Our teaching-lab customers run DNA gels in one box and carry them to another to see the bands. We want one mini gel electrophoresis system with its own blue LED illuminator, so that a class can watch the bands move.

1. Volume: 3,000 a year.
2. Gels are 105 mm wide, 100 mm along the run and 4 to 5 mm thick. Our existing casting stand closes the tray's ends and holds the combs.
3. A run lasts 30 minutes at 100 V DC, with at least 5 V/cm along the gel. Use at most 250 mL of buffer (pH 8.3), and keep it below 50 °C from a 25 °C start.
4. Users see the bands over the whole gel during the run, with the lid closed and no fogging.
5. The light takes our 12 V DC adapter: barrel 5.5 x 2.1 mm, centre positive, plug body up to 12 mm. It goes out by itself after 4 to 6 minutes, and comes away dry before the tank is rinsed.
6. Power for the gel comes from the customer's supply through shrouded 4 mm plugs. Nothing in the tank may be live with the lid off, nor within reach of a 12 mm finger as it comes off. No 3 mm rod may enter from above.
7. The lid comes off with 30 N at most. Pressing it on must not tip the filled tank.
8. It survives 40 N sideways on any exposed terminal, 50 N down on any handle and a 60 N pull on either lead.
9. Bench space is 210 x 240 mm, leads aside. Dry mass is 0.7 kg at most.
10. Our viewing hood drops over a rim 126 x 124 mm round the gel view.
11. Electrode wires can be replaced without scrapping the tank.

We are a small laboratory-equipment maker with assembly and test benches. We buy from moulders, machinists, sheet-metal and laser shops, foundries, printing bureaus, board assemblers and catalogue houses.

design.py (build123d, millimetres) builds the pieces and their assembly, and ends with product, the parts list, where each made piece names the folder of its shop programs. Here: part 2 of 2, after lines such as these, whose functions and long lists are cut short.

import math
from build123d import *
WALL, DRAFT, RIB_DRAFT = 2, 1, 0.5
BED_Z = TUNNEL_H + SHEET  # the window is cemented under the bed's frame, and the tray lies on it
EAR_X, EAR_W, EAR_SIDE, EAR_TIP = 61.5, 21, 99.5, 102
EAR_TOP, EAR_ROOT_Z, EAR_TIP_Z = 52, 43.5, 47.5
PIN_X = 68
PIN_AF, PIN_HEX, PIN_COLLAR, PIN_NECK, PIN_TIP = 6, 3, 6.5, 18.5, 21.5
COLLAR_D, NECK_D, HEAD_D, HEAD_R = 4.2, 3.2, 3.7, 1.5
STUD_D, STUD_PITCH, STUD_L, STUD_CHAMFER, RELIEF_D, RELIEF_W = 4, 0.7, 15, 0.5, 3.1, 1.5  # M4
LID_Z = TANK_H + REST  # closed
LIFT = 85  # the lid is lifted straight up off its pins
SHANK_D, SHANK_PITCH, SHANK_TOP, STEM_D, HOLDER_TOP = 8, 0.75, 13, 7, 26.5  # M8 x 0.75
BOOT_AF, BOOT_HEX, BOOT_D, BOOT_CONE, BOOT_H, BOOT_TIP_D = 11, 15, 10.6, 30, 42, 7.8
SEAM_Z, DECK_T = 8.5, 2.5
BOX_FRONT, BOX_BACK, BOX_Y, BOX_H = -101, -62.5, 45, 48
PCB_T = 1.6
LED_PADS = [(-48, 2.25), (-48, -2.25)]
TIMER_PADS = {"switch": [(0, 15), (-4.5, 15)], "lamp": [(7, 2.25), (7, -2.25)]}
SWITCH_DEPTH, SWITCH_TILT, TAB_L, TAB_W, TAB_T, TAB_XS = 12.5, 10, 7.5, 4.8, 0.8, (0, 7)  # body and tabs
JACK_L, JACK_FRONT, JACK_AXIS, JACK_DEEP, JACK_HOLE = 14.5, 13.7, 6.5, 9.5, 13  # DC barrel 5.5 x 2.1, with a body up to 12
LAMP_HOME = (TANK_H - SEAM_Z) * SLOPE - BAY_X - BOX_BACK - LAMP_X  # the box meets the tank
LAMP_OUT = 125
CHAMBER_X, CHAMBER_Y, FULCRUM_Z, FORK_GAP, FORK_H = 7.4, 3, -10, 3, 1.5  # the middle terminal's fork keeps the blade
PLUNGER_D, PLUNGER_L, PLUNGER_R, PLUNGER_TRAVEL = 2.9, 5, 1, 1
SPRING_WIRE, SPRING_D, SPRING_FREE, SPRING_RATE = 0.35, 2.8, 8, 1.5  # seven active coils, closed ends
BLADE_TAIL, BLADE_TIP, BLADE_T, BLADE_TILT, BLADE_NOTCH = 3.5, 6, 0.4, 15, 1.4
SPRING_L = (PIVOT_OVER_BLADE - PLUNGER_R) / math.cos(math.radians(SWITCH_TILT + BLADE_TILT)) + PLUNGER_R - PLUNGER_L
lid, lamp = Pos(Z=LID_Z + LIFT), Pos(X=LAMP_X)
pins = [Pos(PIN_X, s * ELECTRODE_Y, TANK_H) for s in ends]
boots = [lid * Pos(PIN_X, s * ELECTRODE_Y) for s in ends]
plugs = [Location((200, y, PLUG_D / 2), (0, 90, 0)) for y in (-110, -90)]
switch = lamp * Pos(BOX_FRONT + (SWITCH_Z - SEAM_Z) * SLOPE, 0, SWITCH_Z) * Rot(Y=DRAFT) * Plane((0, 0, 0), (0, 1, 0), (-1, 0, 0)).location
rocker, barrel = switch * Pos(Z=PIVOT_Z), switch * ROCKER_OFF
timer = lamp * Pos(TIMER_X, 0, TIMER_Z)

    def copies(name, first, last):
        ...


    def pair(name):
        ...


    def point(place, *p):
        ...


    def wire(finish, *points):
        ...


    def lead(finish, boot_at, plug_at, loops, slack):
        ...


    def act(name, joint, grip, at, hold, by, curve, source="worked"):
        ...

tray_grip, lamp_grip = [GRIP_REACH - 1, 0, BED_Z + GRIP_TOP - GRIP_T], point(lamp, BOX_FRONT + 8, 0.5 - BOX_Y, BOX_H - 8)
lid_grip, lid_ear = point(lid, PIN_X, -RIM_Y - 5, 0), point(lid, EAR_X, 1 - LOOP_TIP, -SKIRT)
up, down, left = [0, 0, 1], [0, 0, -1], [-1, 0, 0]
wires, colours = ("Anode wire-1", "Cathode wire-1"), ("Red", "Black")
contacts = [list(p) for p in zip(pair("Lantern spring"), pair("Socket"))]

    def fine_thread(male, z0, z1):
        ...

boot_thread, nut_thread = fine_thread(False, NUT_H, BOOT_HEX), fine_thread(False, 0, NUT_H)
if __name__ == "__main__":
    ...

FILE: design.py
    switch_unit = f"rocker switch 21 x 15, cut-out 19.2 x 13, 1-pole, 6 A, 3 N, with compression spring {SPRING_RATE} N/mm, free length {SPRING_FREE}"
    switch_parts = ["Switch-1", "Switch terminals-1", "Contact blade-1", "Plunger-1", "Plunger spring-1", "Rocker-1"]
    click = ["Plunger-1", "Contact blade-1"]  # greased
    jack_unit = "DC barrel socket 5.5 x 2.1, for boards, 24 V 2.5 A"
    plug_unit = "shrouded 4 mm banana plug, 1000 V 10 A, "
    platinum = {"bought": "platinum wire 0.25 x 195", "material": "platinum", "finish": "silver", "flexible": True}
    product = {
        "name": "Mini gel electrophoresis system with blue LED illuminator",
        "yearly": 3000,
        "pieces": {
            "Tank": {"folder": "tank", "material": "ABS", "finish": "#202225 plastic"},
            "Window": {"folder": "window", "material": "acrylic", "finish": "clear"},
            "Electrode carrier": {"folder": "carrier", "material": "acrylic", "finish": "clear"},
            "Anode wire": platinum,
            "Cathode wire": platinum,
            "Riser sleeve": {"bought": "PTFE tube 1 x 0.3 x 37", "material": "PTFE", "finish": "white plastic", "grams": 0.05, "flexible": True},
            "Potting": {"bought": "polyurethane sealant, for use under water", "material": "polyurethane", "finish": "#c8cccc plastic", "grams": 0.14},
            "Insert": {"bought": "INSERT M4x8"},
            "Banana pin": {"folder": "pin", "material": "brass C360", "finish": "gold",
                           "threads": [{"male": True, "d": STUD_D, "pitch": STUD_PITCH, "from": [0, 0, -STUD_L], "to": [0, 0, -RELIEF_W]}]},
            "Lantern spring": {"bought": "lantern contact spring for a 4 mm banana pin, gold-plated", "material": "beryllium copper", "finish": "gold", "grams": 0.15, "flexible": True},
            "Washer": {"bought": "ISO7089 M4", "material": "stainless steel 304"},
            "Solder tag": {"bought": "solder tag M4, tail bent up 45 deg", "material": "brass, tinned", "finish": "tinned", "grams": 0.147},
            "Lock washer": {"bought": "spring lock washer M4, DIN 127 B, 4.1 x 7.6 x 0.9, stainless", "material": "stainless spring steel 301", "finish": "stainless steel", "grams": 0.186},
            "Stud nut": {"bought": "ISO4032 M4", "material": "stainless steel 304"},
            "Terminal cover": {"folder": "terminal_cover", "material": "ABS", "finish": "#202225 plastic"},
            "Gel tray": {"folder": "tray", "material": "PC", "finish": "clear"},
            "Lid": {"folder": "lid", "material": "PC", "finish": "clear"},
            "Orange filter": {"folder": "filter", "material": "acrylic", "finish": "#f57400 translucent plastic"},
            "Socket": {"folder": "socket", "material": "brass C360", "finish": "gold"},
            "Socket holder": {"folder": "holder", "material": "PA6", "finish": "clear", "threads": fine_thread(True, -WALL, SHANK_TOP)},  # a clear nylon
            "Lead sleeve": {"bought": "adhesive-lined heat-shrink tube 6/2 x 10", "material": "polyolefin", "finish": "black plastic", "grams": 0.1},
            "Red boot": {"folder": "boot", "material": "PA6", "finish": "#9a1f22 plastic", "threads": boot_thread},
            "Black boot": {"folder": "boot", "material": "PA6", "finish": "black plastic", "threads": boot_thread},
            "Red nut": {"bought": "nylon panel nut M8 x 0.75, red", "material": "PA6", "finish": "#9a1f22 plastic", "grams": 0.25, "threads": nut_thread},
            "Black nut": {"bought": "nylon panel nut M8 x 0.75, black", "material": "PA6", "finish": "black plastic", "grams": 0.25, "threads": nut_thread},
            "Red plug": {"bought": plug_unit + "red", "material": "PA6", "finish": "#9a1f22 plastic", "grams": 4},
            "Black plug": {"bought": plug_unit + "black", "material": "PA6", "finish": "black plastic", "grams": 4},
            "Red plug pin": {"bought": plug_unit + "red", "material": "brass", "finish": "gold", "grams": 2},
            "Black plug pin": {"bought": plug_unit + "black", "material": "brass", "finish": "gold", "grams": 2},
            "Lamp base": {"folder": "lamp_base", "material": "ABS", "finish": "#26292c plastic"},
            "Lamp cover": {"folder": "lamp_cover", "material": "ABS", "finish": "#26292c plastic"},
            "Blue panel": {"folder": "panel", "material": "acrylic", "finish": "#2a35a8 translucent plastic"},
            "Diffuser": {"folder": "panel", "material": "acrylic", "finish": "white translucent plastic"},
            "LED board": {"folder": "led_board", "material": "FR4", "finish": "white"},
            "Timer board": {"folder": "timer_board", "material": "FR4", "finish": "green"},
            "DC socket": {"bought": jack_unit, "material": "pbt", "finish": "black plastic", "grams": 1.23},
            "DC contacts": {"bought": jack_unit, "material": "brass, nickel-plated", "finish": "nickel", "grams": 0.42},
            "Switch": {"bought": switch_unit, "material": "pa66", "finish": "black plastic", "grams": 1.7},
            "Switch terminals": {"bought": switch_unit, "material": "brass, silver-plated", "finish": "silver", "grams": 0.87},
            "Contact blade": {"bought": switch_unit, "material": "brass, silver-plated", "finish": "silver", "grams": 0.15},
            "Rocker": {"bought": switch_unit, "material": "pa66", "finish": "black plastic", "grams": 0.9},
            "Plunger spring": {"bought": switch_unit, "material": "spring steel", "finish": "steel", "grams": 0.05},
            "Plunger": {"bought": switch_unit, "material": "pa66", "finish": "white plastic", "grams": 0.03},
            "Screw": {"bought": "TAPPING 2.2x6.5"},
            "Foot": {"bought": "FOOT 8x2"},
        },
        "bodies": {
            "tank": ["Tank-1"],
            "tray": ["Gel tray-1"],
            "lid": ["Lid-1", "Orange filter-1", *pair("Socket"), *pair("Socket holder"), *pair("Lead sleeve"),
                    "Red boot-1", "Black boot-1", "Red nut-1", "Black nut-1"],
            "lamp": ["Lamp base-1", "Lamp cover-1", "Blue panel-1", "Diffuser-1", "LED board-1", "Timer board-1", "DC socket-1", "DC contacts-1", "Switch-1",
                     "Switch terminals-1", *copies("Screw", 1, 12), *copies("Foot", 1, 4)],
            "rocker": ["Rocker-1", "Plunger spring-1"],
            "plunger": ["Plunger-1"],
            "blade": ["Contact blade-1"],
        },
        "joins": [
            *[[c, "Tank-1", "glue"] for c in ("Window-1", *pair("Potting"), *copies("Foot", 5, 8))],
            *[[c, p, "glue"] for c, p in zip(pair("Electrode carrier"), pair("Potting"))],  # cut the sealant and the carrier slides out
            *[[c, "Tank-1", "press"] for c in pair("Insert")],  # pressed in hot
            *[[w, c, "tie"] for w, c in zip(wires, pair("Electrode carrier"))],
            *[[w, p, "solder"] for w, p in zip(wires, pair("Solder tag"))],
            *[[s, p, "snap"] for s, p in zip(pair("Lantern spring"), pair("Banana pin"))],
            *[[h, s, "overmould"] for h, s in zip(pair("Socket holder"), pair("Socket"))],
            *[[t, s, "glue"] for t, s in zip(pair("Lead sleeve"), pair("Socket"))],
            ["Orange filter-1", "Lid-1", "glue"],
            ["Blue panel-1", "Lamp cover-1", "glue"],
            ["Diffuser-1", "Lamp cover-1", "glue"],
            ["Switch-1", "Lamp cover-1", "snap"],
            ["DC socket-1", "Timer board-1", "solder"],  # by its three tabs, in plated slots
            *[[f, "Lamp base-1", "glue"] for f in copies("Foot", 1, 4)],
        ],
        "joints": [
            {"name": "lid", "type": "slide", "on": "tank", "moves": "lid", "at": [PIN_X, 0, LID_Z], "axis": up, "range": [-LIFT, 0], "loose": True},
            {"name": "tray", "type": "slide", "on": "tank", "moves": "tray", "at": [0, 0, BED_Z], "axis": up, "range": [0, 40], "loose": True},
            # the lamp slides on the bench, between the tunnel's walls
            {"name": "lamp", "type": "slide", "on": "tank", "moves": "lamp", "at": [0, 0, SEAM_Z], "axis": [1, 0, 0], "range": [-LAMP_OUT, LAMP_HOME], "comes_out": True},
            {"name": "rocker", "type": "hinge", "on": "lamp", "moves": "rocker", "at": point(rocker, 0, 0, 0), "axis": list(rocker.y_axis.direction), "range": [0, 2 * SWITCH_TILT],
             "holds_by": click},
            {"name": "plunger", "type": "slide", "on": "rocker", "moves": "plunger", "at": point(barrel, 0, 0, -SPRING_L), "axis": list(barrel.z_axis.direction), "range": [0, PLUNGER_TRAVEL]},
            {"name": "blade", "type": "hinge", "on": "lamp", "moves": "blade", "at": point(switch, 0, 0, FULCRUM_Z), "axis": list(-rocker.y_axis.direction), "range": [0, 2 * BLADE_TILT]},
        ],
        "followers": [
            {"joint": "plunger", "between": click, "toward": -1},
            {"joint": "blade", "between": ["Contact blade-1", "Plunger-1", "Switch terminals-1"], "toward": 1},
        ],
        "springs": [{"copy": "Plunger spring-1", "from": ["rocker", point(barrel, 0, 0, 0)], "to": ["plunger", point(barrel, 0, 0, -SPRING_L)]}],
        "stops": [
            {"joint": "lid", "at": -LIFT, "between": ["Lid-1", "Tank-1"]},
            {"joint": "lamp", "at": LAMP_HOME, "between": ["Lamp cover-1", "Tank-1"]},
            *[{"joint": "rocker", "at": a, "between": ["Rocker-1", "Switch-1"]} for a in (0, 2 * SWITCH_TILT)],
            {"joint": "blade", "at": 0, "between": ["Contact blade-1", "Switch-1"]},
            {"joint": "blade", "at": 2 * BLADE_TILT, "between": ["Contact blade-1", "Switch terminals-1"]},
        ],
        "bends": contacts,
        "cables": [
            lead("#a31a22 rubber", boots[0], plugs[0], [[62, -80, 206], [51, -80, 235], [49, -80, 262], [75, -85, 295], [135, -110, 265]], [165, -120, 60]),
            lead("black rubber", boots[1], plugs[1], [[76, 72, 203], [92, 60, 209], [108, 45, 197], [109, 35, 178], [96, 40, 156], [98, 55, 160],
                                                      [120, 62, 168], [143, 55, 169], [157, 35, 164], [169, 15, 151], [182, -15, 140]], [180, -75, 45]),
            # the switch's wires loop up into the box, so that it can be wired while it is open
            *[wire("red rubber", (point(timer, x, y, PCB_T), up), (point(timer, x, (y + tab) / 2, 30), [0, -1, 0]), (point(switch, tab, 0, -SWITCH_DEPTH - TAB_L), left))
              for (x, y), tab in zip(TIMER_PADS["switch"], TAB_XS)],
            *[wire(c, (point(timer, *a, 0), down), (point(lamp, BOX_BACK, a[1], SEAM_Z - 2.5), [1, 0, 0]), (point(lamp, *b, SEAM_Z), up))
              for c, a, b in zip(("red rubber", "black rubber"), TIMER_PADS["lamp"], LED_PADS)],
        ],
        "order": [
            {"put": ["Tank-1"]},
            {"put": ["Window-1"], "from": down, "travel": 30},
            {"put": pair("Insert"), "from": up, "travel": 15},
            {"put": pair("Banana pin"), "from": up, "travel": 20},
            {"put": pair("Lantern spring"), "from": up, "travel": 20},
            *[{"put": pair(name), "from": down, "travel": 25} for name in ("Washer", "Solder tag", "Lock washer", "Stud nut")],
            {"put": pair("Electrode carrier"), "from": up, "travel": 55},
            # each wire is wound on its carrier and sleeved before the carrier goes in, and soldered after
            {"put": list(wires), "in_place": "threaded"},
            {"put": pair("Riser sleeve"), "in_place": "threaded"},
            {"put": pair("Potting"), "in_place": "poured"},
            {"put": pair("Terminal cover"), "from": down, "travel": 10},
            {"put": copies("Screw", 13, 14), "from": down, "travel": 10},
            {"put": copies("Foot", 5, 8), "from": down, "travel": 10},
            {"group": "lamp top", "steps": [
                {"put": ["Lamp cover-1"]},
                {"put": ["Blue panel-1"], "from": up, "travel": 30},
                {"put": ["Diffuser-1"], "from": down, "travel": 20},
                {"put": switch_parts, "from": left, "travel": 25}]},
            {"group": "timer", "steps": [{"put": ["Timer board-1"]}, {"put": ["DC socket-1", "DC contacts-1"], "from": up, "travel": 10}]},
            {"group": "lamp", "steps": [
                {"put": ["Lamp base-1"]},
                {"put": ["LED board-1"], "from": up, "travel": 40},
                {"put": ["@timer"], "from": up, "travel": 40},
                {"put": copies("Screw", 1, 6), "from": up, "travel": 40},
                {"put": ["@lamp top"], "from": up, "travel": 40},
                {"put": copies("Screw", 7, 12), "from": down, "travel": 45},
                {"put": copies("Foot", 1, 4), "from": down, "travel": 10}]},
            {"put": ["@lamp"], "from": left, "travel": LAMP_OUT},
            {"put": ["Gel tray-1"], "from": up, "travel": 40},
            *[{"group": f"{c} socket", "steps": [{"put": [s]}, {"put": [h], "from": up, "travel": 40}]}
              for c, s, h in zip(colours, pair("Socket"), pair("Socket holder"))],
            {"group": "lid", "steps": [
                {"put": ["Lid-1"]},
                {"put": ["Orange filter-1"], "from": down, "travel": 10},
                *[{"put": [f"@{c} socket"], "from": down, "travel": 50} for c in colours],
                {"put": [f"{c} nut-1" for c in colours], "from": up, "travel": 35},  # tightened with the lid on the tank's pins
                # boot and sleeve are threaded on each lead, and the lead is soldered into its cup
                {"put": pair("Lead sleeve"), "from": up, "travel": 10},
                {"put": [f"{c} boot-1" for c in colours], "from": up, "travel": 35}]},
            {"put": ["@lid"], "from": up, "travel": 30},
            *[{"put": [f"{c} plug-1", f"{c} plug pin-1"], "from": up, "travel": 20} for c in colours],  # they come fitted to the leads
        ],
        "show": [
            {"move": {"lamp": -100}, "seconds": 1},
            {"move": {"lid": -LIFT}, "seconds": 1.5},
            {"move": {"lamp": LAMP_HOME}, "seconds": 1.2},
            {"move": {"rocker": 2 * SWITCH_TILT}, "seconds": 0.4},
            {"light": True, "seconds": 2},
        ],
        "spec": {
            "volts": 100, "watts": 12,  # two separate DC supplies: 100 V, 8.6 W for the gel and 12 V, 3.5 W for the lamp
            "grams": 550,  # without hood, casting set and adapter
            "mates": [["Banana pin-1", "4 mm plug"], ["Red plug pin-1", "4 mm plug"], ["Socket-1", "4 mm socket"]],
            "wetted": ["Tank-1", "Window-1", "Gel tray-1", "Lid-1", "Orange filter-1", *pair("Electrode carrier"), *pair("Riser sleeve"), *wires],
            "meets": ["water"], "range_c": [4, 50],  # TAE or TBE buffer of pH 8.3
            "loads": [
                {"on": "Banana pin-1", "newtons": 40, "way": [1, 0, 0], "at": point(pins[0], 0, 0, PIN_TIP - HEAD_R)},
                {"on": "Tank-1", "newtons": 50, "way": down, "at": [EAR_X, -EAR_SIDE, EAR_TOP]},
                {"on": "Red boot-1", "newtons": 60, "way": up, "at": point(boots[0], 0, 0, BOOT_HEX)},
            ],
            "acts": [
                act("lift the tray in", "tray", "Gel tray-1", tray_grip, "Tank-1", ["the weight of its gel, 42 g"], [[40, -0.7], [0, -0.7]]),
                act("press the lid on", "lid", "Lid-1", lid_grip, "Tank-1", contacts,
                    [[0, -1.4], [4.5 - LIFT, -1.4], [2 - LIFT, 16], [1 - LIFT, 12.5], [-LIFT, 12.5]]),
                act("slide the lamp in", "lamp", "Lamp cover-1", point(lamp, BOX_FRONT + 0.5, 0, BOX_H - 10), "Tank-1", ["rubber feet on the bench"],
                    [[-LAMP_OUT, 2], [5 - LAMP_OUT, 1.7], [LAMP_HOME, 1.7]]),
                {"act": "plug the leads in", "mate": "4 mm socket", "grip": "Red plug-1", "at": point(plugs[0], 0, 0, 22), "hold": "power supply",
                 "by": ["the bought plug's spring"], "curve": [[0, 0], [6, 10], [18, 8]], "source": "usual for such plugs, guessed"},
                {"act": "plug the adapter in", "mate": "DC barrel plug 5.5 x 2.1", "grip": "Lamp cover-1", "at": lamp_grip, "hold": "Lamp cover-1",
                 "by": ["the bought jack's spring"], "curve": [[0, 0], [4, 8], [JACK_DEEP, 6]], "source": "usual for such plugs, guessed"},
                act("key press", "rocker", "Rocker-1", point(rocker, 7, 0, 3.5), "Lamp cover-1", ["Plunger spring-1", click],
                    [[0, 2.8], [7, 2.3], [SWITCH_TILT, 0.6], [13, -1], [19.5, -1.3], [2 * SWITCH_TILT, 0]]),
                act("pull the lid off", "lid", "Lid-1", lid_ear, "Tank-1", contacts,
                    [[-LIFT, 18], [1 - LIFT, 15], [4.5 - LIFT, 1.4], [0, 1.4]]),
                act("draw the lamp out", "lamp", "Lamp cover-1", lamp_grip, "Tank-1", ["rubber feet on the bench"], [[LAMP_HOME, 2], [-3, 1.7], [-LAMP_OUT, 1.7]]),
                act("lift the tray out", "tray", "Gel tray-1", tray_grip, "Tank-1", ["suction", "the weight of its gel, 42 g"], [[0, 2], [2, 0.7], [40, 0.7]]),
            ],
        },
    }
